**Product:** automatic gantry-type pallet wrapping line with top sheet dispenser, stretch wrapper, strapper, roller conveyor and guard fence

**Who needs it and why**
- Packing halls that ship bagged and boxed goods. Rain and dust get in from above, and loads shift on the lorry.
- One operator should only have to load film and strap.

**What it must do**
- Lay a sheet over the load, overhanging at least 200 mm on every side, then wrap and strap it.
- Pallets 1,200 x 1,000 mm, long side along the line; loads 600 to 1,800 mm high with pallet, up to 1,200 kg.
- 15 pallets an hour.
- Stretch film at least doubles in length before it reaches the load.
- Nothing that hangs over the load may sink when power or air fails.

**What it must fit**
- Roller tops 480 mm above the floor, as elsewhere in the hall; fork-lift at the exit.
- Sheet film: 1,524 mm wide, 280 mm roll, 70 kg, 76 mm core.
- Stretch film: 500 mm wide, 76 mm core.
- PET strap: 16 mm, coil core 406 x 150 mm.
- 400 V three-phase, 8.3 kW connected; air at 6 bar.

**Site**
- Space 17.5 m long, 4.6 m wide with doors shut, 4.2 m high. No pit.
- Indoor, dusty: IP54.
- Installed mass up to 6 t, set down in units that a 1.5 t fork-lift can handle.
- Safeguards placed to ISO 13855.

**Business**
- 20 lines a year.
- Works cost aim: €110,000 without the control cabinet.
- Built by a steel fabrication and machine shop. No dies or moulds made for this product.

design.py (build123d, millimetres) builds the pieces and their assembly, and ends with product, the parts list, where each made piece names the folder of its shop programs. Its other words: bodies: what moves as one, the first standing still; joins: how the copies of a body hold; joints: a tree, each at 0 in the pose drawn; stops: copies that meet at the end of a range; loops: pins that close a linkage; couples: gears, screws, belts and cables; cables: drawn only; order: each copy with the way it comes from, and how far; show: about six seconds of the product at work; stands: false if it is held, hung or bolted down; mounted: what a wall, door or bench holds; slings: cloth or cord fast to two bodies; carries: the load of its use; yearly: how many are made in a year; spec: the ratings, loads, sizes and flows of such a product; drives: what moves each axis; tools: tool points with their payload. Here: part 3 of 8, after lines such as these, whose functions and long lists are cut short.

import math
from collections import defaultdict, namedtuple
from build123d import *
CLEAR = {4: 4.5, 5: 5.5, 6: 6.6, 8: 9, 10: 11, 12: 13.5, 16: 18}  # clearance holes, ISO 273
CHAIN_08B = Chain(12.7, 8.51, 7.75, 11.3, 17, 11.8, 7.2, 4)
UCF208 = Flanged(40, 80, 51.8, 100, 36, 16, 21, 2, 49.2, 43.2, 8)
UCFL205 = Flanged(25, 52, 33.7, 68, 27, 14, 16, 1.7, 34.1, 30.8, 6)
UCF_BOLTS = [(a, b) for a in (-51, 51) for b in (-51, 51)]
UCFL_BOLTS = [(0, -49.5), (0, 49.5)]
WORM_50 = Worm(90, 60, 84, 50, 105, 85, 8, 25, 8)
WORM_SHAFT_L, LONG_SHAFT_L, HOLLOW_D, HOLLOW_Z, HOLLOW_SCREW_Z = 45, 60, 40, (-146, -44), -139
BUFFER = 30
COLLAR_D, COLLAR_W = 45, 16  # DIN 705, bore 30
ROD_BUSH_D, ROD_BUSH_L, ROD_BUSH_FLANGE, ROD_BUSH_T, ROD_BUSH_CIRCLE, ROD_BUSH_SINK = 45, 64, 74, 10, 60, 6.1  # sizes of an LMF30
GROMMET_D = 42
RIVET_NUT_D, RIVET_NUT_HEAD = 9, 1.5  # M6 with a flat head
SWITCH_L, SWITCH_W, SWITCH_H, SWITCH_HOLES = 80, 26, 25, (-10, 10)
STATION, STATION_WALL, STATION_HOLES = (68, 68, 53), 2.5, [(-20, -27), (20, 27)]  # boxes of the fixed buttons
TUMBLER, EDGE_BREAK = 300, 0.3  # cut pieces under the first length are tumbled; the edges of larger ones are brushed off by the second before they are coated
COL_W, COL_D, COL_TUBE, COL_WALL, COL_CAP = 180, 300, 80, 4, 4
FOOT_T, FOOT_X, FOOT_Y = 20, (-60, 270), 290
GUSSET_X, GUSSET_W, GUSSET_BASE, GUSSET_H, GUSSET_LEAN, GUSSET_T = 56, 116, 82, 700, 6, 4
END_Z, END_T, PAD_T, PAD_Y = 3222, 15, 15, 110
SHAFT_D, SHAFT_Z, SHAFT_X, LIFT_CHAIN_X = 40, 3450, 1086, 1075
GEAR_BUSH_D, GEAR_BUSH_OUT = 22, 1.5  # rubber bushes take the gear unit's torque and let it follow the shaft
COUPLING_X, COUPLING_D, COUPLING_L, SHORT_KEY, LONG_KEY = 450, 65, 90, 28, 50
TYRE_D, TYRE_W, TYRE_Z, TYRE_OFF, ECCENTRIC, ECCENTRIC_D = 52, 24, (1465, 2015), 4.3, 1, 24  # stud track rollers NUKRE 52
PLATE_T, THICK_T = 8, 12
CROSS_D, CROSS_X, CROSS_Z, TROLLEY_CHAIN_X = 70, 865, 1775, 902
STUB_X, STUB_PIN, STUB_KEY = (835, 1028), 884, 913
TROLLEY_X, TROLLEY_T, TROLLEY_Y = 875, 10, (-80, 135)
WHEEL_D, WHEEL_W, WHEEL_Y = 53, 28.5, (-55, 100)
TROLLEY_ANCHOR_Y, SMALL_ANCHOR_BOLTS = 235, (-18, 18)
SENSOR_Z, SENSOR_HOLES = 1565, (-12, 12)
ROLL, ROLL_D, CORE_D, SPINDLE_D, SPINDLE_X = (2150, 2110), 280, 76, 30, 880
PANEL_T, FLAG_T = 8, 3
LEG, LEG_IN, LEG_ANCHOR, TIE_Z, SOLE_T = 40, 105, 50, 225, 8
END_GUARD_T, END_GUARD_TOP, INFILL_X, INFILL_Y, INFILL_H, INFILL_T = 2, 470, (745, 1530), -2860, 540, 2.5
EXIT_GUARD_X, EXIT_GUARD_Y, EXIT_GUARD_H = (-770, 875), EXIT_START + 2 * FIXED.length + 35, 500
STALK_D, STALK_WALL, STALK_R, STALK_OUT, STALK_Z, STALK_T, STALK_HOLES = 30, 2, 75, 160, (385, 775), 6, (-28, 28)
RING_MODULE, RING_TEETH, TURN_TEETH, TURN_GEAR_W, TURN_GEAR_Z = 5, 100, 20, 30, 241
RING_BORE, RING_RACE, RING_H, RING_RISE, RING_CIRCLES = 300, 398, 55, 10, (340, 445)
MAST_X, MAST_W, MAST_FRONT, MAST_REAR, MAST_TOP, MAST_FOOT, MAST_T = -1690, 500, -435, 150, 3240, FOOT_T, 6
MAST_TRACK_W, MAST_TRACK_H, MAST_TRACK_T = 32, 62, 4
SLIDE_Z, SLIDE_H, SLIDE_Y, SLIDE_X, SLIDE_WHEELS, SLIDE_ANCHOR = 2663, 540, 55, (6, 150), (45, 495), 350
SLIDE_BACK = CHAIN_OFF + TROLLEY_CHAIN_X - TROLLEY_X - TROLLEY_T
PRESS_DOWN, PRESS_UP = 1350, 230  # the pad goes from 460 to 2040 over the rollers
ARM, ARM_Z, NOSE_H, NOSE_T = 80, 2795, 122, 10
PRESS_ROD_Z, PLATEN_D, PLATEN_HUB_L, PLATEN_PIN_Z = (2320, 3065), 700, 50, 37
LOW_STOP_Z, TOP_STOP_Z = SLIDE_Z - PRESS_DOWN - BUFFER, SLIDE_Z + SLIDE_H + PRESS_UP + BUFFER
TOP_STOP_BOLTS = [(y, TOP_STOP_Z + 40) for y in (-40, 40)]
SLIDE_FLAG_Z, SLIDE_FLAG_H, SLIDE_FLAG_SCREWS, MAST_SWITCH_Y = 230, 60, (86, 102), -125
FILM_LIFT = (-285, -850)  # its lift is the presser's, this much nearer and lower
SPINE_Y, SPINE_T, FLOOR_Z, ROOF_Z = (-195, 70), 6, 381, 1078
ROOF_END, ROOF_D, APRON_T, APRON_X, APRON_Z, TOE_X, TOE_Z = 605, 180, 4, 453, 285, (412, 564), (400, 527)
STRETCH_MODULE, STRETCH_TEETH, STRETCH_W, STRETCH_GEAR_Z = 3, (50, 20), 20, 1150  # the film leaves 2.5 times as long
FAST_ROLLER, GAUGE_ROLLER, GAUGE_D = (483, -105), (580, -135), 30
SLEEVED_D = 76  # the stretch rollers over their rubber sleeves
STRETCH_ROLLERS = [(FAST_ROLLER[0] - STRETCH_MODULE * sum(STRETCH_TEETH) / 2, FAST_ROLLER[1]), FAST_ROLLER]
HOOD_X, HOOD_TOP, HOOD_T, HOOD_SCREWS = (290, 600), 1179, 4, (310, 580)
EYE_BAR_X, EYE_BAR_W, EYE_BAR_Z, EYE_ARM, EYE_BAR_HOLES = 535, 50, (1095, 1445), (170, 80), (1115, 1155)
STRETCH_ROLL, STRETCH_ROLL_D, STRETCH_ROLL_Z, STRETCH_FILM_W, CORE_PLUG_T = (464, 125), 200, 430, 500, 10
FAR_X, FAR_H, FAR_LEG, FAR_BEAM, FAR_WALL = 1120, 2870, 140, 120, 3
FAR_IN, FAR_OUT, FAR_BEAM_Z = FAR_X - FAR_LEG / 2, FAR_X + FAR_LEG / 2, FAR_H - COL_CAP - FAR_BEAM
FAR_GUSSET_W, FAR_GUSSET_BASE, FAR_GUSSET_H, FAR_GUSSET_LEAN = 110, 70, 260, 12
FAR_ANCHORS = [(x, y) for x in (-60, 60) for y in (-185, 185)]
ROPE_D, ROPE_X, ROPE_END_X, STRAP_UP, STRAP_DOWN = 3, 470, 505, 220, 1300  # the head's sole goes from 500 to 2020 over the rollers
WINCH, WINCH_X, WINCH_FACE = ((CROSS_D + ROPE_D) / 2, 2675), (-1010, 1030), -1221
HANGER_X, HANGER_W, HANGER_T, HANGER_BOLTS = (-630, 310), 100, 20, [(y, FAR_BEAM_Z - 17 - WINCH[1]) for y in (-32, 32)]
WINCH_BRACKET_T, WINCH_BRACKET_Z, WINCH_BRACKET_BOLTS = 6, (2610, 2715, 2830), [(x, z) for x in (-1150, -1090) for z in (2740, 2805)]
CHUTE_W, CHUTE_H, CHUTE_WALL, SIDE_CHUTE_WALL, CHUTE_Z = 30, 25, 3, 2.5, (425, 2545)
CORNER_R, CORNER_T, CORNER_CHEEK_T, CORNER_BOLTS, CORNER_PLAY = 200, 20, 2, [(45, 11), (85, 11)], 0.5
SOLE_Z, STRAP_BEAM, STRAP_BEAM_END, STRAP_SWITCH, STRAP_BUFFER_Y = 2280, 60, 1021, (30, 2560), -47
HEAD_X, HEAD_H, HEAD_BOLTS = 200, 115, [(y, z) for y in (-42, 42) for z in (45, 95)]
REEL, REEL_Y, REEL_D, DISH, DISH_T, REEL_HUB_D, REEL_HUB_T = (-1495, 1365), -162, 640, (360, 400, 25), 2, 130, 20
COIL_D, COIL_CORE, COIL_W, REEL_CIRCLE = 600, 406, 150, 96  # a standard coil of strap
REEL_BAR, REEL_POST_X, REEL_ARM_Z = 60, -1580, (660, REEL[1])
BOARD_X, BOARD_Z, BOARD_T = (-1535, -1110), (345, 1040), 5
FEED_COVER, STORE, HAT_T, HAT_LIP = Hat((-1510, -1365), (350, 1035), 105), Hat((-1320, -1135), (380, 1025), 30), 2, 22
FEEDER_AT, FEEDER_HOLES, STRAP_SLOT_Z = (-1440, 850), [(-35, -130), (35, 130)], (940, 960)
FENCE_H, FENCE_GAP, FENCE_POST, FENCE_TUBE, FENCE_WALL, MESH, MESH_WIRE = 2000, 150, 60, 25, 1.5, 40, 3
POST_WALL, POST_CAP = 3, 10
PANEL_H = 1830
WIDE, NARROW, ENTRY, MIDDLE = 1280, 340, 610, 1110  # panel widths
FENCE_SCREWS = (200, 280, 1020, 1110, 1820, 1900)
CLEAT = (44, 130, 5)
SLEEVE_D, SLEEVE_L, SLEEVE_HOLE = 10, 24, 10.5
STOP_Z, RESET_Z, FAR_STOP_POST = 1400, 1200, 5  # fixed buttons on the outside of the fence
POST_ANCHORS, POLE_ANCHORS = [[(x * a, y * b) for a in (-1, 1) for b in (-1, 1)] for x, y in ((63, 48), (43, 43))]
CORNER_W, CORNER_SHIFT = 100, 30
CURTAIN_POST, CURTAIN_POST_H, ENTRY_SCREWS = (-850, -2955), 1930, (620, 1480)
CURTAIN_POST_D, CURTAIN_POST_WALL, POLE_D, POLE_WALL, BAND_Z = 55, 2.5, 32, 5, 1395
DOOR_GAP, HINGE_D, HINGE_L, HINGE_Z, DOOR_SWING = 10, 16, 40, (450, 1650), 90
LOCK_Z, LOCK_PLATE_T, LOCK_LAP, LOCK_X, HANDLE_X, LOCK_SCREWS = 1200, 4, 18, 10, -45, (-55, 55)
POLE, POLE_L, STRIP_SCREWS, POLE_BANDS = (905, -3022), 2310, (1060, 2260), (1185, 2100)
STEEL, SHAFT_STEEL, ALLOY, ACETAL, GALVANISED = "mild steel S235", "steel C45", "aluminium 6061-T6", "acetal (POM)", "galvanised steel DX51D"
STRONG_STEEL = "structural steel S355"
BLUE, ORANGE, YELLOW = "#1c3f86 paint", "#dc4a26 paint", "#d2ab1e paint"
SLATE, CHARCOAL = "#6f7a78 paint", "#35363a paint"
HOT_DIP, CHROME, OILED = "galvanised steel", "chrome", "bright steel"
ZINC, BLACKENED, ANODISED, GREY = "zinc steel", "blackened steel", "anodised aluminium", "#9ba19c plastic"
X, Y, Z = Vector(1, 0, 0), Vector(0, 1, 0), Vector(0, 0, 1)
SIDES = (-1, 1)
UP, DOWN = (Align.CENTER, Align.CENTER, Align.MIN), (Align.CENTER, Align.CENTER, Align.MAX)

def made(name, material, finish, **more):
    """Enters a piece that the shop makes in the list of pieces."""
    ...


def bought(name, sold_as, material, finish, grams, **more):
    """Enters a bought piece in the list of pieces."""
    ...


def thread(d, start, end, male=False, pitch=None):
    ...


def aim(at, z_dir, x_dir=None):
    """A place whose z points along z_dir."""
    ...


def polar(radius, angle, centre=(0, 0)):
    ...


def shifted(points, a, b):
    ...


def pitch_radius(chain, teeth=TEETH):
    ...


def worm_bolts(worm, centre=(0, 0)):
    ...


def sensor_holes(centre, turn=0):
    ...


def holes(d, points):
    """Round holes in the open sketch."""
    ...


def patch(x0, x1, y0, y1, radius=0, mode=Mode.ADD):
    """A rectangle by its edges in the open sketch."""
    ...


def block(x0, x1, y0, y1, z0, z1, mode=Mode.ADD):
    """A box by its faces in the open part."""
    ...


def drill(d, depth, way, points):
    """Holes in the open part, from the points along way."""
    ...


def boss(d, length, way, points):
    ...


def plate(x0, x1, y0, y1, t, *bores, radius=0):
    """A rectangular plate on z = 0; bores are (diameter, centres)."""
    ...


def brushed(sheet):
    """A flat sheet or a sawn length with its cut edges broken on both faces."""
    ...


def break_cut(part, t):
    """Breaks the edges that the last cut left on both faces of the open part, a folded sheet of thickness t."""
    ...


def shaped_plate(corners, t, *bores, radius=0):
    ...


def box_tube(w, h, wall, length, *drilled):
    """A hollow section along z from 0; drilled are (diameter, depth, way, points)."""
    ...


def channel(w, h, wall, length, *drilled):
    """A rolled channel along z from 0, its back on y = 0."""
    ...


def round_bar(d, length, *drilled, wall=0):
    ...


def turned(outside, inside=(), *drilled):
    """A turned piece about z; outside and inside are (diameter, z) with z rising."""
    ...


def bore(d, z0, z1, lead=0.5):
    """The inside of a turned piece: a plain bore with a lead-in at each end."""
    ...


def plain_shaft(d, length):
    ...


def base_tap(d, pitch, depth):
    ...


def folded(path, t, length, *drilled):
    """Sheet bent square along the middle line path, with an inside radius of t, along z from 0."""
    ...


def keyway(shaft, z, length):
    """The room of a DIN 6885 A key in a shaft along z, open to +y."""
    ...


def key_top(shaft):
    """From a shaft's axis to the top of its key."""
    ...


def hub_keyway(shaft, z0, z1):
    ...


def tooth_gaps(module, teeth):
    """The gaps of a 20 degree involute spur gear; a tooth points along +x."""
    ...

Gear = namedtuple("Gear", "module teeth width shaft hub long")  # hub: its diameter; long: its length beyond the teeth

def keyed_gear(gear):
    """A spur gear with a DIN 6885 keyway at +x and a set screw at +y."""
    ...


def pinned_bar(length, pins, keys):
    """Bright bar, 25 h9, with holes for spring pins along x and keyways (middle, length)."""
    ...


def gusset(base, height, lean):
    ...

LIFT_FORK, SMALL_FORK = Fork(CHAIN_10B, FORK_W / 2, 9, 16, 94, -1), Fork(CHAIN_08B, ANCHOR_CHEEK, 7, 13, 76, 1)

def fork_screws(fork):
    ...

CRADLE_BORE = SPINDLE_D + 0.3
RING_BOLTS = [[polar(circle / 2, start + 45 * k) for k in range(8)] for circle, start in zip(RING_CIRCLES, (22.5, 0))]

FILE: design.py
MAST_STOP_W, MAST_STOP_PATH = 200, [(MAST_T / 2, 58), (MAST_T / 2, MAST_T / 2), (SLIDE_BACK + 25, MAST_T / 2)]


@made("Mast stop", STEEL, BLUE)
def make_mast_stop():
    bolts = [(MAST_T, z - TOP_STOP_Z, MAST_STOP_W / 2 + y) for y, z in TOP_STOP_BOLTS]
    return folded(MAST_STOP_PATH, MAST_T, MAST_STOP_W, (CLEAR[8], MAST_T, -X, bolts), (8, MAST_T, Y, [(SLIDE_BACK + 5, 0, MAST_STOP_W / 2)]))


@made("Slide cheek", STEEL, ORANGE)
def make_slide_cheek():
    return brushed(plate(*SLIDE_X, 0, SLIDE_H, TROLLEY_T, (10, SLIDE_AXLES), (5, [(x, SLIDE_FLAG_Z) for x in SLIDE_FLAG_SCREWS]), radius=6))


SLIDE_FLAG_Y = -SLIDE_Y - TROLLEY_T - FLAG_T / 2
SLIDE_FLAG_PATH = [(112, SLIDE_FLAG_Y), (MAST_TRACK_H + 8, SLIDE_FLAG_Y), (MAST_TRACK_H + 8, MAST_SWITCH_Y), (SWITCH_H + 4, MAST_SWITCH_Y)]


@made("Slide flag", GALVANISED, ZINC)
def make_slide_flag():  # reaches round the track and passes 4 mm before the travel switches
    return folded(SLIDE_FLAG_PATH, FLAG_T, SLIDE_FLAG_H, (CLEAR[5], FLAG_T, -Y, [(x, SLIDE_FLAG_Y + FLAG_T / 2, SLIDE_FLAG_H / 2) for x in SLIDE_FLAG_SCREWS]))


# The arm's weight presses the lower wheels on the tracks' inner flanges and the upper ones on the outer, with 750 N each.
SLIDE_AXLES = list(zip((MAST_TRACK_T + WHEEL_D / 2, MAST_TRACK_H - MAST_TRACK_T - WHEEL_D / 2), SLIDE_WHEELS))


@made("Slide back", STEEL, ORANGE)
def make_slide_back():
    rows = [(CLEAR[d], [(pitch_radius(CHAIN_08B), SLIDE_ANCHOR + z) for z in heights]) for d, heights in ((6, SMALL_ANCHOR_BOLTS), (4, fork_screws(SMALL_FORK)))]
    return brushed(plate(-SLIDE_Y, SLIDE_Y, 0, SLIDE_H, TROLLEY_T, *rows))


ARM_START = SLIDE_BACK + TROLLEY_T


@made("Presser arm", STEEL, ORANGE)
def make_presser_arm():
    return brushed(box_tube(ARM, ARM, 3, -MAST_X - ARM / 2 - ARM_START, (7, 3, Y, [(0, -ARM / 2, 200)])))  # with a vent


@made("Arm rib", STEEL, ORANGE)
def make_arm_rib():
    return brushed(shaped_plate([(0, 0), (880, 0), (880, 5), (760, 84), (0, 84)], PLATE_T))


@made("Arm nose", STEEL, ORANGE)
def make_arm_nose():
    return box_tube(ARM, ARM, 3, NOSE_H)


ROD_BUSH_BOLTS = [polar(ROD_BUSH_CIRCLE / 2, 45 + 90 * k) for k in range(4)]


@made("Nose cap", STEEL, ORANGE)
def make_nose_cap():  # its bush finds its place on the rod before the screws are tightened
    return plate(-ARM / 2, ARM / 2, -ARM / 2, ARM / 2, NOSE_T, (ROD_BUSH_D + 0.6, [(0, 0)]), (6, ROD_BUSH_BOLTS), radius=6)


SENSOR_POST_X, SENSOR_POST_H = -90, 255


@made("Sensor post", STEEL, ORANGE)
def make_sensor_post():
    return brushed(box_tube(40, 40, 4, SENSOR_POST_H, (4, 4, -X, [(20, 0, SENSOR_POST_H - 35 + z) for z in SENSOR_HOLES])))


@made("Presser rod", SHAFT_STEEL, CHROME)
def make_presser_rod():  # bright bar, 30 h9, hard chromed after drilling
    return round_bar(30, PRESS_ROD_Z[1] - PRESS_ROD_Z[0], (10, 23, Z, [(0, 0, 0)]), (6, 30, -Y, [(0, 15, PLATEN_PIN_Z)]))

PLATEN_HUB, PLATEN_HUB_BORE = plain_shaft(COLLAR_D, PLATEN_HUB_L), bore(30.05, 0, PLATEN_HUB_L)


@made("Platen hub", STEEL, ZINC)
def make_platen_hub():  # takes the tilt off the platen's bolt, and its pin holds the platen a second time
    return turned(PLATEN_HUB, PLATEN_HUB_BORE, (6, COLLAR_D, -Y, [(0, COLLAR_D / 2, PLATEN_PIN_Z)]))


@made("Platen", STEEL, ZINC)
def make_platen():  # floats in the arm, lies on the load with its 30 kg and turns with it
    return brushed(round_bar(PLATEN_D, PLATE_T, (CLEAR[10], PLATE_T, Z, [(0, 0, 0)])))


@made("Platen pad", "foam", "dark grey plastic")
def make_platen_pad():
    return round_bar(PLATEN_D, 20, (60, 20, Z, [(0, 0, 0)]))


# ================================================================ film carriage
SPINE_X, ROOF_Y = SLIDE_X[1] + SPINE_T, (SPINE_Y[0], SPINE_Y[0] + ROOF_D)
FLOOR_TOP, ROOF_TOP = FLOOR_Z + THICK_T, ROOF_Z + THICK_T
LOW_SLIDE_Z = SLIDE_Z - PRESS_DOWN + FILM_LIFT[1]
ROLLER_SEATS = (32, STRETCH_ROLLERS), (14, [p for roller in STRETCH_ROLLERS for p in shifted(UCFL_BOLTS, *roller)]), (CLEAR[8], [GAUGE_ROLLER])
STRETCH_TUBE_Z = (FLOOR_TOP + 35, ROOF_Z - 35)


@made("Film spine", STEEL, ORANGE)
def make_film_spine():  # a key reaches the chain anchor's screws through its window
    with BuildPart() as spine:
        with BuildSketch():
            patch(*SPINE_Y, 0, ROOF_TOP - FLOOR_Z)
            with Locations((pitch_radius(CHAIN_08B) - 10, LOW_SLIDE_Z + SLIDE_ANCHOR - FLOOR_Z)):
                RectangleRounded(46, 110, 8, mode=Mode.SUBTRACT)
        extrude(amount=SPINE_T)
    return brushed(spine.part)


@made("Film carriage floor", STEEL, ORANGE)
def make_film_carriage_floor():
    (x, y), front = STRETCH_ROLL, SPINE_Y[0]
    corners = [(SPINE_X, front), (ROOF_END, front), (ROOF_END, front + 110), (x + 55, y + 40), (x - 65, y + 40), (SPINE_X, SPINE_Y[1])]
    return brushed(shaped_plate(corners, THICK_T, *ROLLER_SEATS, (CLEAR[10], [STRETCH_ROLL])))


@made("Film carriage roof", STEEL, ORANGE)
def make_film_carriage_roof():
    with BuildPart() as roof:
        add(plate(SPINE_X, ROOF_END, *ROOF_Y, THICK_T, *ROLLER_SEATS))
        for s, y in zip(SIDES, ROOF_Y):
            drill(5, 14, -s * Y, [(x, y, THICK_T / 2) for x in HOOD_SCREWS])
    return brushed(roof.part)


@made("Film carriage apron", STEEL, ORANGE)
def make_film_carriage_apron():
    (heel, tip), (low, high), top = TOE_X, TOE_Z, ROOF_Z - 1
    corners = [(SLIDE_X[1], APRON_Z), (heel, APRON_Z), (heel, low - 19), (tip, low + 55), (tip, high), (tip - 25, high), (tip - 35, high - 27),
               (APRON_X, low + 75), (APRON_X, top), (SLIDE_X[1], top)]
    return brushed(shaped_plate(shifted(corners, 0, -APRON_Z), APRON_T, radius=4))


@made("Stretch roller tube", STEEL, CHROME)
def make_stretch_roller_tube():
    return round_bar(CROSS_D, STRETCH_TUBE_Z[1] - STRETCH_TUBE_Z[0], wall=3)


@bought("Roller sleeve", "roller covering sleeve 70 x 76, 60 Shore A, cut to length", "polyurethane rubber", "grey rubber", 500)
def make_roller_sleeve():  # grips the film
    return round_bar(SLEEVED_D, STRETCH_TUBE_Z[1] - STRETCH_TUBE_Z[0], wall=(SLEEVED_D - CROSS_D - 0.1) / 2)


STRETCH_SHAFT_Z, HUB_PIN = FLOOR_Z - 38, STUB_PIN - CROSS_X
STRETCH_PINS = [z + s * HUB_PIN - STRETCH_SHAFT_Z for s, z in zip(SIDES, STRETCH_TUBE_Z)]
STRETCH_KEYS = [(z - STRETCH_SHAFT_Z, 25) for z in (STRETCH_GEAR_Z - 3, HOOD_TOP + WORM_50.stand)]
SLOW_GEAR, FAST_GEAR = [Gear(STRETCH_MODULE, teeth, STRETCH_W, 25, 45, 15) for teeth in STRETCH_TEETH]


@made("Slow shaft", SHAFT_STEEL, OILED)
def make_slow_shaft():
    return pinned_bar(STRETCH_GEAR_Z + SLOW_GEAR.long + 3 - STRETCH_SHAFT_Z, STRETCH_PINS, STRETCH_KEYS[:1])


@made("Fast shaft", SHAFT_STEEL, OILED)
def make_fast_shaft():  # goes on into the gearmotor
    return pinned_bar(HOOD_TOP - HOLLOW_Z[0] - STRETCH_SHAFT_Z, STRETCH_PINS, STRETCH_KEYS)


@made("Slow gear", SHAFT_STEEL, BLACKENED)
def make_slow_gear():
    return keyed_gear(SLOW_GEAR)


@made("Fast gear", SHAFT_STEEL, BLACKENED)
def make_fast_gear():
    return keyed_gear(FAST_GEAR)


HOOD_PATH = [(y + s * HOOD_T / 2, z - ROOF_Z) for s, y, heights in zip(SIDES, ROOF_Y, ((ROOF_Z, HOOD_TOP - HOOD_T / 2), (HOOD_TOP - HOOD_T / 2, ROOF_Z))) for z in heights]


@made("Gear hood", STEEL, ZINC)
def make_gear_hood():  # covers the gears and takes the gearmotor's torque
    (x, y), top = FAST_ROLLER, HOOD_TOP - ROOF_Z
    fixings = [(CLEAR[5], HOOD_T, s * X, [(edge, THICK_T / 2, screw - HOOD_X[0]) for screw in HOOD_SCREWS]) for s, edge in zip(SIDES, ROOF_Y)]
    return folded(HOOD_PATH, HOOD_T, HOOD_X[1] - HOOD_X[0], *fixings, (36, HOOD_T, -Y, [(y, top, x - HOOD_X[0])]),
                  (CLEAR[8], HOOD_T, -Y, [(b, top, a - HOOD_X[0]) for a, b in worm_bolts(WORM_50, FAST_ROLLER)]),
                  (6, HOOD_T, -X, [(ROOF_Y[0], z - ROOF_Z, EYE_BAR_X - HOOD_X[0]) for z in EYE_BAR_HOLES]))


LOAD_EYE_Z = EYE_BAR_Z[1] - EYE_ARM[1] / 2


@made("Eye bar", STEEL, ZINC)
def make_eye_bar():
    half, (low, top), (reach, deep) = EYE_BAR_W / 2, EYE_BAR_Z, EYE_ARM
    corners = [(-half, low), (half, low), (half, top), (half - reach, top), (half - reach, top - deep), (-half, top - deep)]
    rows = (CLEAR[6], [(0, z - low) for z in EYE_BAR_HOLES]), (5, sensor_holes((0, LOAD_EYE_Z - low), 90))
    return brushed(shaped_plate(shifted(corners, 0, -low), HOOD_T, *rows, radius=4))


ROLL_POST_L = STRETCH_ROLL_Z + STRETCH_FILM_W + CORE_PLUG_T + COLLAR_W + 9 - FLOOR_TOP


@made("Roll post", SHAFT_STEEL, OILED)
def make_roll_post():  # bright bar, 30 h9
    return round_bar(SPINDLE_D, ROLL_POST_L, base_tap(10, 1.5, 23))


CORE_PLUG = [(90, -CORE_PLUG_T), (90, 0), (CORE_D - 0.1, 0), (CORE_D - 0.1, 35), (CORE_D - 4, 40)]
CORE_PLUG_BORE = bore(CRADLE_BORE, -CORE_PLUG_T, 40)


@made("Core plug", ACETAL, "black plastic")
def make_core_plug():  # centres a 3 inch film core; the roll's weight on the lower one brakes it
    return turned(CORE_PLUG, CORE_PLUG_BORE)


# ================================================================ strapper
FAR_LEG_L = FAR_H - MAST_FOOT - COL_CAP


@made("Far portal leg", STEEL, BLUE)
def make_far_portal_leg():  # both legs are drilled for the winch and its switch
    half, (y, z) = FAR_LEG / 2, STRAP_SWITCH
    return box_tube(FAR_LEG, FAR_LEG, FAR_WALL, FAR_LEG_L, (32, FAR_LEG, X, [(-half, WINCH[0], WINCH[1] - MAST_FOOT)]),
                    (RIVET_NUT_D, FAR_WALL, Y, [(a + FAR_X, -half, b - MAST_FOOT) for a, b in WINCH_BRACKET_BOLTS]),
                    (4, FAR_WALL, -X, [(half, y, z + dz - MAST_FOOT) for dz in SWITCH_HOLES]))


@made("Far portal beam", STEEL, BLUE)
def make_far_portal_beam():  # with a vent
    return box_tube(FAR_BEAM, FAR_BEAM, FAR_WALL, 2 * FAR_X - FAR_LEG, (7, FAR_WALL, Y, [(0, -FAR_BEAM / 2, 100)]))


@made("Far portal cap", STEEL, BLUE)
def make_far_portal_cap():
    return plate(-FAR_LEG / 2, FAR_LEG / 2, -FAR_LEG / 2, FAR_LEG / 2, COL_CAP, radius=2 * FAR_WALL)


@made("Far portal foot", STEEL, BLUE)
def make_far_portal_foot():
    return brushed(plate(-95, 95, -215, 215, MAST_FOOT, (20, FAR_ANCHORS + [(0, 0)]), radius=10))


@made("Far gusset", STEEL, BLUE)
def make_far_gusset():
    return gusset(FAR_GUSSET_BASE, FAR_GUSSET_H, FAR_GUSSET_LEAN)


@made("Far gusset face", STEEL, BLUE)
def make_far_gusset_face():
    return plate(-FAR_GUSSET_W / 2, FAR_GUSSET_W / 2, 0, FAR_GUSSET_H, GUSSET_T)


@made("Winding tube", STEEL, CHROME)
def make_winding_tube():  # each rope ends in a swaged stop behind its hole, and three turns always stay on
    return round_bar(CROSS_D, WINCH_X[1] - WINCH_X[0], (4, 6, -Y, [(0, CROSS_D / 2, s * ROPE_END_X - WINCH_X[0]) for s in SIDES]), wall=3)


WINCH_SHAFT_X = WINCH_X[0] + 15
WINCH_KEYS = [(WINCH_SHAFT_X - WINCH_FACE + WORM_50.stand, 25)]


@made("Winch shaft", SHAFT_STEEL, OILED)
def make_winch_shaft():
    return pinned_bar(WINCH_SHAFT_X - WINCH_FACE - HOLLOW_Z[0], [WINCH_SHAFT_X - WINCH_X[0] + HUB_PIN], WINCH_KEYS)


HANGER_TOP = FAR_BEAM_Z - WINCH[1]


@made("Hanger lug", STEEL, BLUE)
def make_hanger_lug():
    return plate(4 - HANGER_W / 2, HANGER_W / 2 - 4, CROSS_D / 2 + 3, HANGER_TOP, PLATE_T, (CLEAR[6], HANGER_BOLTS))


@made("Hanger", ACETAL, "#dedfd8 plastic")
def make_hanger():  # a pair of them on each lug is the winding tube's plain bearing
    return plate(-HANGER_W / 2, HANGER_W / 2, -HANGER_W / 2, HANGER_TOP - 5, HANGER_T, (CROSS_D + 0.6, [(0, 0)]), (CLEAR[6], HANGER_BOLTS), radius=5)


WINCH_BRACKET_Y = -FAR_LEG / 2 - RIVET_NUT_HEAD - WINCH_BRACKET_T / 2
WINCH_BRACKET_PATH = [(-FAR_IN - 15, WINCH_BRACKET_Y), (WINCH_FACE + WINCH_BRACKET_T / 2, WINCH_BRACKET_Y), (WINCH_FACE + WINCH_BRACKET_T / 2, WINCH[0] + 58)]
WINCH_BRACKET_CUT = ((*WINCH_BRACKET_PATH[0], 0), (WINCH_BRACKET_PATH[1][0], -50, WINCH_BRACKET_Z[1] - WINCH_BRACKET_Z[0]))


@made("Winch bracket", STEEL, ZINC)
def make_winch_bracket():  # the gearmotor hangs on it at the portal's corner
    t, low, (_, (_, y, z)) = WINCH_BRACKET_T, WINCH_BRACKET_Z[0], WINCH_BRACKET_CUT
    with BuildPart() as bracket:
        add(folded(WINCH_BRACKET_PATH, t, WINCH_BRACKET_Z[2] - low, (36, t, X, [(WINCH_FACE, WINCH[0], WINCH[1] - low)]),
                   (CLEAR[8], t, X, [(WINCH_FACE, a, b - low) for a, b in worm_bolts(WORM_50, WINCH)]),
                   (7.5, t, Y, [(a, WINCH_BRACKET_Y - t / 2, b - low) for a, b in WINCH_BRACKET_BOLTS])))
        block(WINCH_FACE, -FAR_IN, WINCH_BRACKET_Y - t, y, 0, z, Mode.SUBTRACT)
    return bracket.part


# The head pushes the strap round the load through these chutes; it lies on their backs until it is pulled out and tight.
CORNER_X = FAR_IN - SIDE_CHUTE_WALL - CORNER_PLAY


def corner_holes(ends):
    """Holes across a chute for the corners that lie at its ends (z, inward)."""
    return CLEAR[6], CHUTE_W, X, [(-CHUTE_W / 2, CHUTE_WALL + v, z + inward * u) for z, inward in ends for u, v in CORNER_BOLTS]


@made("Side chute", STEEL, BLUE)
def make_side_chute():  # also guides the press beam
    return channel(CHUTE_W, CHUTE_H, SIDE_CHUTE_WALL, CHUTE_Z[1] - CHUTE_Z[0] - CHUTE_H)


@made("Bottom chute", STEEL, BLUE)
def make_bottom_chute():  # lies between two conveyor sections
    return channel(CHUTE_W, CHUTE_H, CHUTE_WALL, 2 * FAR_IN, corner_holes([(FAR_IN + s * CORNER_X, -s) for s in SIDES]))


@made("Top chute", STEEL, BLUE)
def make_top_chute():
    return channel(CHUTE_W, CHUTE_H, CHUTE_WALL, STRAP_BEAM_END - HEAD_X, corner_holes([(CORNER_X - HEAD_X, -1)]))


def strap_corner(side, radius, t):
    with BuildPart() as corner:
        with BuildSketch():
            patch(0, side, 0, side)
            holes(2 * radius, [(CORNER_R + 1, CORNER_R + 1)])
            holes(CLEAR[6], CORNER_BOLTS)
        extrude(amount=t)
    return corner.part


@made("Strap corner", ACETAL, "#dedfd8 plastic")
def make_strap_corner():
    return strap_corner(CORNER_R - 20, CORNER_R, CORNER_T)


@made("Corner cheek", GALVANISED, ZINC)
def make_corner_cheek():  # two keep the strap on a corner
    return strap_corner(CORNER_R - 45, CORNER_R - 20, CORNER_CHEEK_T)


@made("Press beam", STEEL, BLUE)
def make_press_beam():  # one on each side of the strapping head
    return box_tube(STRAP_BEAM, STRAP_BEAM, FAR_WALL, STRAP_BEAM_END - HEAD_X - PLATE_T)


@made("Press beam flange", STEEL, BLUE)
def make_press_beam_flange():
    return plate(-56, 56, CHUTE_H, HEAD_H - 5, PLATE_T, (CLEAR[8], HEAD_BOLTS), radius=4)


@made("Reel arm", STEEL, BLUE)
def make_reel_arm():  # the upper one takes the axle
    return box_tube(REEL_BAR, REEL_BAR, FAR_WALL, -FAR_OUT - REEL_POST_X - REEL_BAR / 2, (SPINDLE_D, REEL_BAR, X, [(-REEL_BAR / 2, 0, REEL[0] - REEL_POST_X - REEL_BAR / 2)]))


@made("Reel post", STEEL, BLUE)
def make_reel_post():
    return brushed(box_tube(REEL_BAR, REEL_BAR, FAR_WALL, REEL_ARM_Z[1] - REEL_ARM_Z[0] + REEL_BAR))


REEL_BOLTS = [polar(REEL_CIRCLE / 2, 45 + 90 * k) for k in range(4)]
DISH_Z, REEL_SEAT_Y = COIL_W / 2 - DISH[2], REEL_BAR - FAR_LEG / 2 + 6  # from the coil's middle to a dish's bottom; the axle's rear end
DISH_PROFILE = [(0, DISH_T), (DISH[0] / 2, DISH_T), (DISH[1] / 2, DISH[2] + DISH_T), (REEL_D / 2, DISH[2] + DISH_T)]  # the side that lies on the mandrel
DISH_R, DISH_BORE = 10, 36


@made("Reel axle", STEEL, BLUE)
def make_reel_axle():  # bright bar, 30 h9, left bare where the reel runs
    return round_bar(SPINDLE_D, REEL_SEAT_Y - REEL_Y + 95)


def dish_line():
    with BuildLine() as line:
        FilletPolyline(*DISH_PROFILE, radius=DISH_R)
    return line.wire()


@made("Reel dish", "aluminium 5052-H32", SLATE)
def make_reel_dish():  # its cone centres the coil's 406 core
    with BuildPart() as dish:
        with BuildSketch(Plane.XZ):
            with BuildLine():
                add(dish_line())
                offset(amount=DISH_T, side=Side.RIGHT)
            make_face()
        revolve(axis=Axis.Z)
        chamfer(dish.edges().filter_by(GeomType.CIRCLE).sort_by(SortBy.RADIUS)[-2:], EDGE_BREAK)
        drill(DISH_BORE, DISH_T, Z, [(0, 0)])
        drill(CLEAR[8], DISH_T, Z, REEL_BOLTS)
    return dish.part


@made("Reel hub", ACETAL, "black plastic")
def make_reel_hub():  # a plain bearing, whose friction keeps the reel from running on
    return round_bar(REEL_HUB_D, REEL_HUB_T, (SPINDLE_D + 0.5, REEL_HUB_T, Z, [(0, 0)]), (CLEAR[8], REEL_HUB_T, Z, REEL_BOLTS))


@made("Reel spacer", STEEL, ZINC)
def make_reel_spacer():
    return round_bar(16, 2 * DISH_Z, base_tap(8, 1.25, 36), (8, 36, -Z, [(0, 0, 2 * DISH_Z)]))


def hat_path(hat):
    (left, right), lip, deep = hat.x, -HAT_T / 2, -hat.deep
    return [(x - left, y) for x, y in [(left - HAT_LIP, lip), (left, lip), (left, deep), (right, deep), (right, lip), (right + HAT_LIP, lip)]]


def hat_screws(hat):
    return [(x + s * (HAT_LIP - 8), z - k * 30) for s, x in zip(SIDES, hat.x) for k, z in zip(SIDES, hat.z)]


def strap_slot(hat, side):
    """Opposite corners of the strap's way through a cover's lip and wall."""
    x, (low, high) = (hat.x[1] - hat.x[0]) * (side > 0), [z - hat.z[0] for z in STRAP_SLOT_Z]
    return (x + side * HAT_LIP, -HAT_T / 2, low), (x, -22, high)


def hat_cover(hat, side):
    (lip, _, low), (wall, deep, high) = strap_slot(hat, side)
    with BuildPart() as part:
        add(folded(hat_path(hat), HAT_T, hat.z[1] - hat.z[0], (CLEAR[4], HAT_T, -Y, [(x - hat.x[0], 0, z - hat.z[0]) for x, z in hat_screws(hat)])))
        block(*sorted((lip, wall - side * HAT_T)), deep, 0, low, high, Mode.SUBTRACT)
        break_cut(part, HAT_T)
    return part.part


@made("Dispenser board", STEEL, BLUE)
def make_dispenser_board():
    taps = [(d, shifted(row, -BOARD_X[0], -BOARD_Z[0])) for d, row in ((4, hat_screws(FEED_COVER) + hat_screws(STORE)), (5, shifted(FEEDER_HOLES, *FEEDER_AT)))]
    return brushed(plate(0, BOARD_X[1] - BOARD_X[0], 0, BOARD_Z[1] - BOARD_Z[0], BOARD_T, *taps, radius=5))


@made("Feeder cover", STEEL, ORANGE)
def make_feeder_cover():
    return hat_cover(FEED_COVER, 1)


@made("Strap store", STEEL, CHARCOAL)
def make_strap_store():  # the feeder fills it with loops of strap, which the head draws in one shot
    return hat_cover(STORE, -1)


@made("Store floor", STEEL, BLUE)
def make_store_floor():
    return plate(3, STORE.x[1] - STORE.x[0] - 3, 0, STORE.deep - 4, BOARD_T)


# ================================================================ fence
def post_seats(face, heights, w=FENCE_POST):
    """Where rivet nuts sit in a face of a post, from the foot of its tube."""
    return [(face.X * w / 2 - abs(face.Y) * CORNER_SHIFT * (w == CORNER_W), face.Y * FENCE_POST / 2, z - SOLE_T) for z in heights]


def station_place(face, z):
    """The place of a button's box on a face of a post that stands at the origin."""
    return aim(face * (FENCE_POST / 2) + Z * z, face, Z.cross(face))


def post_tube(panels, w=FENCE_POST, cap=5, stations=()):
    """A post, drilled in the faces that take a panel or the box of a button (face, height)."""
    rows = [(face, FENCE_SCREWS) for face in panels]
    taps = [(4, POST_WALL, -face, [(station_place(face, z - SOLE_T) * Pos(*p)).position for p in STATION_HOLES]) for face, z in stations]
    return box_tube(w, FENCE_POST, POST_WALL, FENCE_H - SOLE_T - cap, *[(RIVET_NUT_D, POST_WALL, -face, post_seats(face, heights, w)) for face, heights in rows], *taps)


@made("Fence post", STEEL, YELLOW)
def make_fence_post():
    return post_tube([-Y, Y])


@made("Angle post", STEEL, YELLOW)
def make_angle_post():
    return post_tube([-X, Y], stations=[(-Y, STOP_Z), (-Y, RESET_Z)])


@made("Lock plate", STEEL, YELLOW)
def make_lock_plate():  # carries the door's handle, and shuts against the post
    return plate(HANDLE_X - 60, DOOR_GAP + LOCK_LAP, -80, 80, LOCK_PLATE_T, (5, [(HANDLE_X, z) for z in LOCK_SCREWS]), radius=6)


@made("Stop post", STEEL, YELLOW)
def make_stop_post():  # takes an emergency stop on one face, or the door's lock on the other
    with BuildPart() as post:
        add(post_tube([-Y, Y], stations=[(X, STOP_Z)]))
        drill(5, POST_WALL, X, [(-FENCE_POST / 2, -LOCK_X, LOCK_Z + z - SOLE_T) for z in LOCK_SCREWS])
    return post.part


@made("Corner post", STEEL, YELLOW)
def make_corner_post():
    return post_tube([-Y, -X], CORNER_W, POST_CAP)


LAMP_X = 22


@made("Corner post cap", STEEL, YELLOW)
def make_corner_post_cap():
    return plate(-CORNER_W / 2, CORNER_W / 2, -FENCE_POST / 2, FENCE_POST / 2, POST_CAP, (10, [(LAMP_X, 0)]), radius=6)


@made("Post foot", STEEL, YELLOW)
def make_post_foot():
    return plate(-80, 80, -65, 65, SOLE_T, (CLEAR[10], [(0, 0)] + POST_ANCHORS), radius=6)


@made("Post cleat", STEEL, YELLOW)
def make_post_cleat():  # welded, not bolted
    w, h, t = CLEAT
    return plate(-w / 2, w / 2, 0, h, t)


INFILL_PATH, EXIT_GUARD_PATH = [[(left, 25), (left, -25), (right, -25), (right, 25)] for left, right in (INFILL_X, EXIT_GUARD_X)]


@made("Entry infill", STEEL, YELLOW)
def make_entry_infill():  # shuts the way under the entry curtain beside the conveyor
    return folded(INFILL_PATH, INFILL_T, INFILL_H - SOLE_T)


@made("Exit guard", STEEL, YELLOW)
def make_exit_guard():  # shuts the conveyor's end, where a fork-lift takes the pallet off
    return folded(EXIT_GUARD_PATH, INFILL_T, EXIT_GUARD_H - SOLE_T)


@made("Pole foot", STEEL, HOT_DIP)
def make_pole_foot():
    return plate(-60, 60, -60, 60, SOLE_T, (CLEAR[10], [(0, 0)] + POLE_ANCHORS), radius=6)


def fence_tube(length, screws=()):
    """A sleeve passes the wall at +x and bears on the other."""
    drilled = [(d, FENCE_TUBE, X, [(x, 0, z - FENCE_GAP) for z in screws]) for d, x in ((7.5, -FENCE_TUBE), (SLEEVE_HOLE, 0)) if screws]
    return box_tube(FENCE_TUBE, FENCE_TUBE, FENCE_WALL, length, *drilled)


@made("Panel stile", STEEL, YELLOW)
def make_panel_stile():
    return brushed(fence_tube(PANEL_H, FENCE_SCREWS))


@made("Panel mullion", STEEL, YELLOW)
def make_panel_mullion():
    return fence_tube((PANEL_H - 3 * FENCE_TUBE) / 2)


@made("Wide panel rail", STEEL, YELLOW)
def make_wide_panel_rail():
    return fence_tube(WIDE - 2 * FENCE_TUBE)


@made("Narrow panel rail", STEEL, YELLOW)
def make_narrow_panel_rail():
    return fence_tube(NARROW - 2 * FENCE_TUBE)


@made("Entry panel rail", STEEL, YELLOW)
def make_entry_panel_rail():
    return fence_tube(ENTRY - 2 * FENCE_TUBE)


@made("Middle panel rail", STEEL, YELLOW)
def make_middle_panel_rail():
    return fence_tube(MIDDLE - 2 * FENCE_TUBE)


@made("Curtain post", STEEL, HOT_DIP)
def make_curtain_post():
    return round_bar(CURTAIN_POST_D, CURTAIN_POST_H - SOLE_T, wall=CURTAIN_POST_WALL)


@made("Curtain strap", STEEL, HOT_DIP)
def make_curtain_strap():
    return brushed(shaped_plate([(0, -60), (75, -60), (75, 890), (22, 890), (22, 1000), (0, 1000)], 4, (7.5, [(58, z - ENTRY_SCREWS[0]) for z in ENTRY_SCREWS])))


@made("Sensor pole", STRONG_STEEL, HOT_DIP)
def make_sensor_pole():
    return round_bar(POLE_D, POLE_L, (5, POLE_WALL + 2, X, [(-POLE_D / 2, 0, z - SOLE_T) for z in STRIP_SCREWS]), wall=POLE_WALL)


# ================================================================ fasteners
def hexagon(flats, z, height):
    with BuildPart() as prism:
        with BuildSketch(Plane.XY.offset(z)):
            RegularPolygon(flats / 2, 6, major_radius=False)
        extrude(amount=height)
    return prism.part


def make_cap_screw(d, length):
    head, key = {4: (7, 3), 5: (8.5, 4), 6: (10, 5), 8: (13, 6), 10: (16, 8), 12: (18, 10)}[d]
    with BuildPart() as screw:
        Cylinder(d / 2, length, align=DOWN)
        Cylinder(head / 2, d, align=UP)
        add(hexagon(key, 0.45 * d, d), mode=Mode.SUBTRACT)
    return screw.part


def make_button_screw(d, length):
    head, height, key = {4: (7.6, 2.2, 2.5), 5: (9.5, 2.75, 3), 6: (10.5, 3.3, 4)}[d]
    with BuildPart() as screw:
        add(turned([(d, -length), (d, 0), (head, 0), (0.9 * head, 0.4 * height), (1.25 * key, height)]))
        add(hexagon(key, 0.4 * height, height), mode=Mode.SUBTRACT)
    return screw.part


def make_hex_bolt(d, length):
    flats, height = {6: (10, 4), 8: (13, 5.3), 10: (16, 6.4), 12: (18, 7.5), 14: (21, 8.8), 16: (24, 10)}[d]
    with BuildPart() as bolt:
        Cylinder(d / 2, length, align=DOWN)
        add(hexagon(flats, 0, height))
    return bolt.part


def make_set_screw(d, length):
    with BuildPart() as screw:
        add(turned([(d - 1.2, -length), (d, 0.6 - length), (d, 0)]))
        add(hexagon(d / 2, -0.4 * length, length), mode=Mode.SUBTRACT)
    return screw.part


WASHERS = {4: (4.3, 9, 0.8), 6: (6.4, 12, 1.6), 8: (8.4, 16, 1.6), 10: (10.5, 20, 2), 12: (13, 24, 2.5), 16: (17, 30, 3)}  # ISO 7089


def make_washer(d):
    hole, outside, t = WASHERS[d]
    return round_bar(outside, t, wall=(outside - hole) / 2)


WIRE_NUT_H = 3.2


def nut(d, flats, height):
    with BuildPart() as part:
        add(hexagon(flats, 0, height))
        Hole(d / 2)
    return part.part


@bought("Wire nut", "ISO4032 M4", "steel", ZINC, 0.8)
def make_wire_nut():
    return nut(4, 7, WIRE_NUT_H)


@bought("Jack nut", "ISO4032 M10", "steel", ZINC, 10)
def make_jack_nut():
    return nut(10, 16, 8.4)


@bought("Guide roller nut", "ISO4035 M20x1.5", "steel", ZINC, 36)
def make_guide_roller_nut():
    return nut(20, 30, 10)


@bought("Lock nut", "ISO7040 M6", "steel", ZINC, 2.5)
def make_lock_nut():
    with BuildPart() as nut:
        add(hexagon(10, 0, 5.2))
        add(turned([(9.4, 5.2), (8, 7)]))
        Hole(3)
    return nut.part


@bought("Rivet nut", "steel rivet nut M6 with a flat head, for a wall of 3", "steel", ZINC, 4.3, set=True, threads=[thread(6, (0, 0, -4.7), (0, 0, -11.2))])
def make_rivet_nut():  # drawn as set
    d, head = RIVET_NUT_D, RIVET_NUT_HEAD
    return turned([(d, -11.2), (d, -4.7), (12, -4.7), (12, -POST_WALL), (d, -POST_WALL), (d, 0), (13, 0), (13, head)], [(6, -11.2), (6, -4.7), (7.2, -4.7), (7.2, head)])


@bought("Panel sleeve", "steel spacer sleeve 10 x 6.4 x 24", "steel", ZINC, 8.7)
def make_panel_sleeve():  # keeps the screw from crushing the stile
    return round_bar(SLEEVE_D, SLEEVE_L, wall=1.8)


def wedge_anchor(d, sole, above, flats, nut_height):
    """Its washer lies on z = 0, on a foot of thickness sole. It ends at the floor: what lies in the concrete is left off"""
    _, washer, t = WASHERS[d]
    with BuildPart() as anchor:
        add(turned([(d, -sole), (d, 0), (washer, 0), (washer, t), (d, t), (d, above - 1), (d - 2, above)]))
        add(hexagon(flats, t, nut_height))
    return anchor.part


@bought("Floor anchor", "wedge anchor M16 x 145 with nut and washer", "steel", ZINC, 130)
def make_floor_anchor():
    return wedge_anchor(16, FOOT_T, 34, 24, 14.8)


@bought("Small floor anchor", "wedge anchor M10 x 90 with nut and washer", "steel", ZINC, 30)
def make_small_floor_anchor():
    return wedge_anchor(10, SOLE_T, 20, 16, 8.4)


def shoulder_screw(d, length, m, thread_l, head, height):
    with BuildPart() as screw:
        add(turned([(m, -thread_l), (m, 0), (d - 0.03, 0), (d - 0.03, length), (head, length), (head, length + height)]))
        add(hexagon(d / 2, length + 0.4 * height, height), mode=Mode.SUBTRACT)
    return screw.part


@bought("Wheel screw", "shoulder screw 12 x 20, M10, ISO 7379, 12.9, thread lock", "alloy steel 12.9", BLACKENED, 40, threads=[thread(10, (0, 0, 0), (0, 0, -16), True)])
def make_wheel_screw():
    return shoulder_screw(12, 20, 10, 16, 18, 8)


@bought("Eye screw", "shoulder screw 8 x 16, M6, ISO 7379, 12.9, thread lock", "alloy steel 12.9", BLACKENED, 13.5, threads=[thread(6, (0, 0, 0), (0, 0, -11), True)])
def make_eye_screw():
    return shoulder_screw(8, 16.2, 6, 11, 13, 5.5)


@bought("Jaw pivot pin", "ISO2338 12x40", "steel", "bright steel", 35)
def make_jaw_pivot_pin():
    return turned([(9.6, 0), (12, 1.2), (12, 38.8), (9.6, 40)])


@bought("Spring pin", "slotted spring pin 6 x 40", "spring steel", BLACKENED, 5.3)
def make_spring_pin():
    with BuildPart() as pin:
        add(turned([(5.4, -20), (6, -18.7), (6, 18.7), (5.4, 20)], [(3.6, -20), (3.6, 20)]))
        block(-0.36, 0.36, -3, 0, -20, 20, Mode.SUBTRACT)
    return pin.part


@bought("Gear unit key", "round-ended parallel key 12 x 8 x 50", SHAFT_STEEL, "bright steel", 36)
def make_gear_unit_key():
    return keyway(SHAFT_D, 0, LONG_KEY)


@bought("Lift sprocket key", "round-ended parallel key 12 x 8 x 28", SHAFT_STEEL, "bright steel", 19)
def make_lift_sprocket_key():
    return keyway(SHAFT_D, 0, SHORT_KEY)

@bought("Shaft coupling", "two-piece rigid clamp coupling 40 x 65 x 90 with keyway 12, 1100 N m", "steel", BLACKENED, 1400)
def make_shaft_coupling():  # its halves and their screws are drawn as one
    half = COUPLING_L / 2
    with BuildPart() as coupling:
        Cylinder(COUPLING_D / 2, COUPLING_L)
        Hole(SHAFT_D / 2)
        hub_keyway(SHAFT_D, -half, half)
        block(0, COUPLING_D, -1, 1, -half, half, Mode.SUBTRACT)
        drill(13, COUPLING_D, Y, [(s * 26, 10, z) for s in SIDES for z in (-33, -11, 11, 33)])
    return coupling.part


@bought("Stub key", "round-ended parallel key 8 x 7 x 25", SHAFT_STEEL, "bright steel", 10)
def make_stub_key():
    return keyway(25, 0, 25)


@bought("Circlip", "shaft circlip DIN 471 16 x 1, groove 15.2 x 1.1", "spring steel", BLACKENED, 0.7, flexible=True)
def make_circlip():
    with BuildPart() as ring:
        with BuildSketch():
            with Locations((0, 0.4)):
                Circle(9.4)
            patch(-5, 5, -11.3, -6, 1)
            holes(15.2, [(0, 0)])
            patch(-1.4, 1.4, -12, 0, mode=Mode.SUBTRACT)
            holes(1.7, [(-3.2, -9.3), (3.2, -9.3)])
        extrude(amount=1)
    return ring.part


@bought("Set collar", "set collar DIN 705 A 30", "steel", ZINC, 108, threads=[thread(8, (0, COLLAR_D / 2, COLLAR_W / 2), (0, 15, COLLAR_W / 2))])
def make_set_collar():
    return round_bar(COLLAR_D, COLLAR_W, (8, 10, -Y, [(0, COLLAR_D / 2, COLLAR_W / 2)]), wall=(COLLAR_D - 30.04) / 2)


@bought("Gear unit bush", "rubber-metal bush 10 x 22 x 15, inner sleeve 18", "steel", ZINC, 22)
def make_gear_unit_bush():  # the rubber between its sleeves is drawn as one with them
    d, low, high = GEAR_BUSH_D + 0.04, -GEAR_BUSH_OUT, END_T + GEAR_BUSH_OUT
    return turned([(16, low), (16, 0), (d - 1, 0), (d, 1), (d, END_T), (16, END_T), (16, high)], [(10.2, low), (10.2, high)])


@bought("Buffer", "rubber stop buffer 30 x 30, stud M8 x 10", "rubber NR on a steel plate", "black rubber", 40, threads=[thread(8, (0, 0, 0), (0, 0, -10), True)])
def make_buffer():
    return turned([(8, -10), (8, 0), (BUFFER, 0), (BUFFER, BUFFER - 1), (BUFFER - 2, BUFFER)])


@bought("Post plug", "tube end plug or cap, plug for tube 60 x 60 x 2-3", "polyethylene", "black plastic", 19)
def make_post_plug():
    with BuildPart() as plug:
        with BuildSketch():
            RectangleRounded(FENCE_POST, FENCE_POST, 6)
        extrude(amount=5)
        with BuildSketch():
            RectangleRounded(FENCE_POST - 5.92, FENCE_POST - 5.92, 3)
            Rectangle(FENCE_POST - 11, FENCE_POST - 11, mode=Mode.SUBTRACT)
        extrude(amount=-17)
    return plug.part


def round_plug(d, wall):
    return turned([(d - 2 * wall - 1, -12), (d - 2 * wall + 0.08, -10), (d - 2 * wall + 0.08, 0), (d, 0), (d, 3), (d - 3, 4)], [(d - 2 * wall - 4, -12), (d - 2 * wall - 4, 0), (0, 0), (0, 4)])


@bought("Stalk plug", "ribbed end plug for round tube 30 x 2", "polyethylene", GREY, 3.5)
def make_stalk_plug():
    return round_plug(STALK_D, STALK_WALL)


@bought("Pole plug", "ribbed end plug for round tube 32 x 5", "polyethylene", GREY, 3.5)
def make_pole_plug():
    return round_plug(POLE_D, POLE_WALL)


@bought("Curtain post plug", "ribbed end plug for round tube 55 x 2.5", "polyethylene", GREY, 11)
def make_curtain_post_plug():
    return round_plug(CURTAIN_POST_D, CURTAIN_POST_WALL)


@bought("Star knob", "star knob DIN 6336, 40 mm, stud M6 x 10", "PA6", "black plastic", 22, threads=[thread(6, (0, 0, 0), (0, 0, -10), True)])
def make_star_knob():
    with BuildPart() as knob:
        add(turned([(6, -10), (6, 0), (16, 0), (16, 12), (40, 16), (40, 23), (34, 26)]))
        drill(11, 26, Z, [polar(22, 60 * k) for k in range(6)])
    return knob.part


# The door's hinges: the door lies along +x from their axis and opens toward -y, until the socket's tab meets the pin half's lug.
@bought("Hinge pin", "weld-on lift-off hinge 16 x 80 with a stop at 90 degrees, pin half", "steel", YELLOW, 160)
def make_hinge_pin():
    r = HINGE_D / 2
    with BuildPart() as half:
        add(turned([(HINGE_D, -HINGE_L), (HINGE_D, 0), (10, 0), (10, 28), (8, 30)]))
        block(-35, 0, 2, r, -HINGE_L, 0)
        block(-6, 2, -22, 0, -10, 0)
        block(-6, 2, -22, -r - 1, 0, 20)
    return half.part


@bought("Hinge socket", "weld-on lift-off hinge 16 x 80, socket half", "steel", YELLOW, 85)
def make_hinge_socket():
    with BuildPart() as half:
        Cylinder(HINGE_D / 2, HINGE_L, align=UP)
        block(0, 28, 2, HINGE_D / 2, 0, HINGE_L)
        drill(10.1, 33, Z, [(0, 0, 0)])
    return half.part


@bought("Chute brush", "self-adhesive strip brush, 22 mm bristles, 640 long", "PA6", "black plastic", 45)
def make_chute_brush():  # holds the strap up in a top chute until it is pulled through; the bristles are drawn as one strip
    with BuildPart() as brush:
        block(0, 3, 0, 10, 0, 640)
        block(3, 22, 7, 9, 0, 640)
    return brush.part


def grommet(wall):
    rim = GROMMET_D + 3
    return turned([(GROMMET_D, -wall - 2), (rim, -wall), (GROMMET_D, -wall), (GROMMET_D, 0), (rim, 0), (rim, 2)], bore(GROMMET_D - 4, -wall - 2, 2))


@bought("Grommet", "open rubber grommet for a 42 mm hole in a 4 mm wall", "rubber EPDM", "black rubber", 3)
def make_grommet():
    return grommet(4)


@bought("Panel grommet", "open rubber grommet for a 42 mm hole in an 8 mm wall", "rubber EPDM", "black rubber", 4)
def make_panel_grommet():
    return grommet(PANEL_T)


@bought("Cable clip", "screw-in cable clip, stud M4", "PA6", "black plastic", 3, threads=[thread(4, (0, 0, 0), (0, 0, -7), True)])
def make_cable_clip():
    with BuildPart() as clip:
        Box(22, 14, 12, align=UP)
        Cylinder(2, 7, align=DOWN)
        drill(7, 22, X, [(-11, 0, 6)])
    return clip.part


# ================================================================ bearings
def flanged_bush(d, outside, length, flange, t):
    return turned([(outside - 0.6, t - length), (outside, t - length + 0.8), (outside, 0), (flange, 0), (flange, t)], [(d + 0.08, t - length), (d + 0.08, t)])


@bought("Jaw bush", "polymer flanged bush 12 x 14 x 12, flange 20", "filled PA6", "dark grey plastic", 0.9)
def make_jaw_bush():
    return flanged_bush(12, 14, 12, 20, 1)


@bought("Cutter bush", "flanged plain bush 20 x 23 x 16.5, flange 30, plastic", "filled PA6", "dark grey plastic", 3)
def make_cutter_bush():
    return flanged_bush(20, 23, 16.5, 30, 1.5)


@bought("Roller bearing inner ring", "BEARING 6204", "bearing steel 100Cr6", "bright steel", 35)
def make_roller_bearing_inner_ring():
    return round_bar(28.6, 14, wall=4.3)


@bought("Roller bearing outer ring", "BEARING 6204", "bearing steel 100Cr6", "bright steel", 71)
def make_roller_bearing_outer_ring():
    return round_bar(47, 14, wall=9.15)


TRACK_ROLLER = "stud track roller with eccentric collar NUKRE 52, 52 x 24, collar 24, stud M20 x 1.5, sealed"


@bought("Guide roller", TRACK_ROLLER, "bearing steel 100Cr6", "bright steel", 250)
def make_guide_roller():  # the stud's shoulder lies on z = 0
    return turned([(d, z + TYRE_OFF) for d, z in plain_shaft(TYRE_D, TYRE_W)], [(31.1, TYRE_OFF), (31.1, TYRE_OFF + TYRE_W)])


@bought("Guide roller stud", TRACK_ROLLER, "bearing steel 100Cr6", "bright steel", 240, threads=[thread(20, (0, 0, -15.4), (0, 0, -36.4), True, 1.5)])
def make_guide_roller_stud():  # turned by a hexagon key to set the roller
    with BuildPart() as stud:
        add(turned([(18, -36.4), (20, -35.4), (20, 0), (31, 0), (31, TYRE_OFF + TYRE_W + 0.1), (40, TYRE_OFF + TYRE_W + 0.1), (40, 29.6)]))
        boss(ECCENTRIC_D - 0.04, 14, -Z, [(-ECCENTRIC, 0, 0)])
        add(hexagon(8, -37, 8), mode=Mode.SUBTRACT)
    return stud.part


@bought("Rod bush", "flanged linear plain bearing 30 x 45 x 64 with a polymer liner, for sliding and turning", "aluminium", ANODISED, 230)
def make_rod_bush():  # the flange's seat lies on z = 0, its sleeve above
    d, end = ROD_BUSH_D, ROD_BUSH_L - ROD_BUSH_T
    outside = [(ROD_BUSH_FLANGE, -ROD_BUSH_T), (ROD_BUSH_FLANGE, 0), (d, 0), (d, end - 0.9), (d - 1.8, end)]
    heads = [(*p, -ROD_BUSH_T) for p in ROD_BUSH_BOLTS]
    return turned(outside, bore(30.1, -ROD_BUSH_T, end), (CLEAR[6], ROD_BUSH_T, Z, heads), (11, ROD_BUSH_SINK, Z, heads))


def bearing_hub(unit):
    """The cast hub of a flanged unit, with its insert's outer ring and a grease nipple."""
    add(turned([(unit.hub, unit.flange), (unit.hub - 6, unit.high), (unit.seat, unit.high), (unit.seat - 4, unit.high - 3)]))
    boss(6, unit.hub / 2 + 5, X, [(0, 0, unit.flange + 6)])
    drill(unit.rim + 0.1, unit.high, Z, [(0, 0, 0)])


def insert_ring(unit):
    """The inner ring, with one of its two grub screws"""
    return turned([(unit.rim, unit.start), (unit.rim, unit.start + unit.long)], bore(unit.bore, unit.start, unit.start + unit.long), (unit.screw, 10, Y, [(0, -unit.rim / 2, unit.grub)]))


def grub_thread(unit):
    return [thread(unit.screw, (0, -unit.rim / 2, unit.grub), (0, -unit.bore / 2, unit.grub))]


LIFT_BEARING = "four-bolt flanged ball bearing unit, series 208, for a 40 mm shaft"
CROSS_BEARING = "two-bolt flanged ball bearing unit, series 205, for a 25 mm shaft"


@bought("Lift bearing housing", LIFT_BEARING, "cast iron", "dark grey paint", 1620)
def make_lift_bearing_housing():
    with BuildPart() as housing:
        add(plate(-65, 65, -65, 65, UCF208.flange, (16, UCF_BOLTS), radius=14))
        bearing_hub(UCF208)
    return housing.part


@bought("Lift bearing inner ring", LIFT_BEARING, "bearing steel 100Cr6", "bright steel", 279, threads=grub_thread(UCF208))
def make_lift_bearing_inner_ring():
    return insert_ring(UCF208)


@bought("Cross bearing housing", CROSS_BEARING, "cast iron", "dark grey paint", 535)
def make_cross_bearing_housing():
    with BuildPart() as housing:
        add(shaped_plate([(13, -65), (35, -12), (35, 12), (13, 65), (-13, 65), (-35, 12), (-35, -12), (-13, -65)], UCFL205.flange, (16, UCFL_BOLTS), radius=14))
        bearing_hub(UCFL205)
    return housing.part


@bought("Cross bearing inner ring", CROSS_BEARING, "bearing steel 100Cr6", "bright steel", 86, threads=grub_thread(UCFL205))
def make_cross_bearing_inner_ring():
    return insert_ring(UCFL205)


SLEWING_RING = "ball slewing ring 300 x 510 x 55 with external gear, module 5, 100 teeth, sealed, 200 kN axial, 15 kN m"


@bought("Slewing ring", SLEWING_RING, "alloy steel 42CrMo4", "steel", 17000, threads=[thread(12, (*p, 0), (*p, 22)) for p in RING_BOLTS[0]])
def make_slewing_ring():
    return round_bar(RING_RACE, RING_H - RING_RISE, (12, 22, Z, RING_BOLTS[0]), wall=(RING_RACE - RING_BORE) / 2)


@bought("Slewing ring gear", SLEWING_RING, "alloy steel 42CrMo4", "steel", 24000, threads=[thread(12, (*p, RING_H), (*p, RING_H - 22)) for p in RING_BOLTS[1]])
def make_slewing_ring_gear():
    with BuildPart() as ring:
        with BuildSketch(Plane.XY.offset(RING_RISE)):
            Circle(RING_MODULE * (RING_TEETH + 2) / 2)
            holes(RING_RACE + 0.1, [(0, 0)])
            add(tooth_gaps(RING_MODULE, RING_TEETH), mode=Mode.SUBTRACT)
        extrude(amount=RING_H - RING_RISE)
        drill(12, 22, -Z, [(*p, RING_H) for p in RING_BOLTS[1]])
    return ring.part


# ================================================================ chains and sprockets
def toothed_disc(chain, teeth):
    """The teeth of an ISO 606 sprocket about z = 0, with straight flanks"""
    r, seat = pitch_radius(chain, teeth), 0.505 * chain.roller
    with BuildPart() as disc:
        with BuildSketch():
            Circle(r + 0.3 * chain.roller)
            with PolarLocations(r, teeth):
                Circle(seat, mode=Mode.SUBTRACT)
                Polygon((-0.42 * seat, -0.9 * seat), (seat, -1.5 * seat), (seat, 1.5 * seat), (-0.42 * seat, 0.9 * seat), align=None, mode=Mode.SUBTRACT)
        extrude(amount=chain.tooth / 2, both=True)
    return disc.part


SPROCKET_SCREW_Z = 14


def sprocket(chain, teeth, shaft, hub, length):
    with BuildPart() as part:
        add(toothed_disc(chain, teeth))
        boss(hub, length, Z, [(0, 0, -chain.tooth / 2)])
        Hole(shaft / 2)
        hub_keyway(shaft, -length, length)
        drill(6, hub / 2, Y, [(0, 0, SPROCKET_SCREW_Z)])
    return part.part


def hub_thread(shaft, hub):
    return [thread(6, (0, hub / 2, SPROCKET_SCREW_Z), (0, key_top(shaft), SPROCKET_SCREW_Z))]
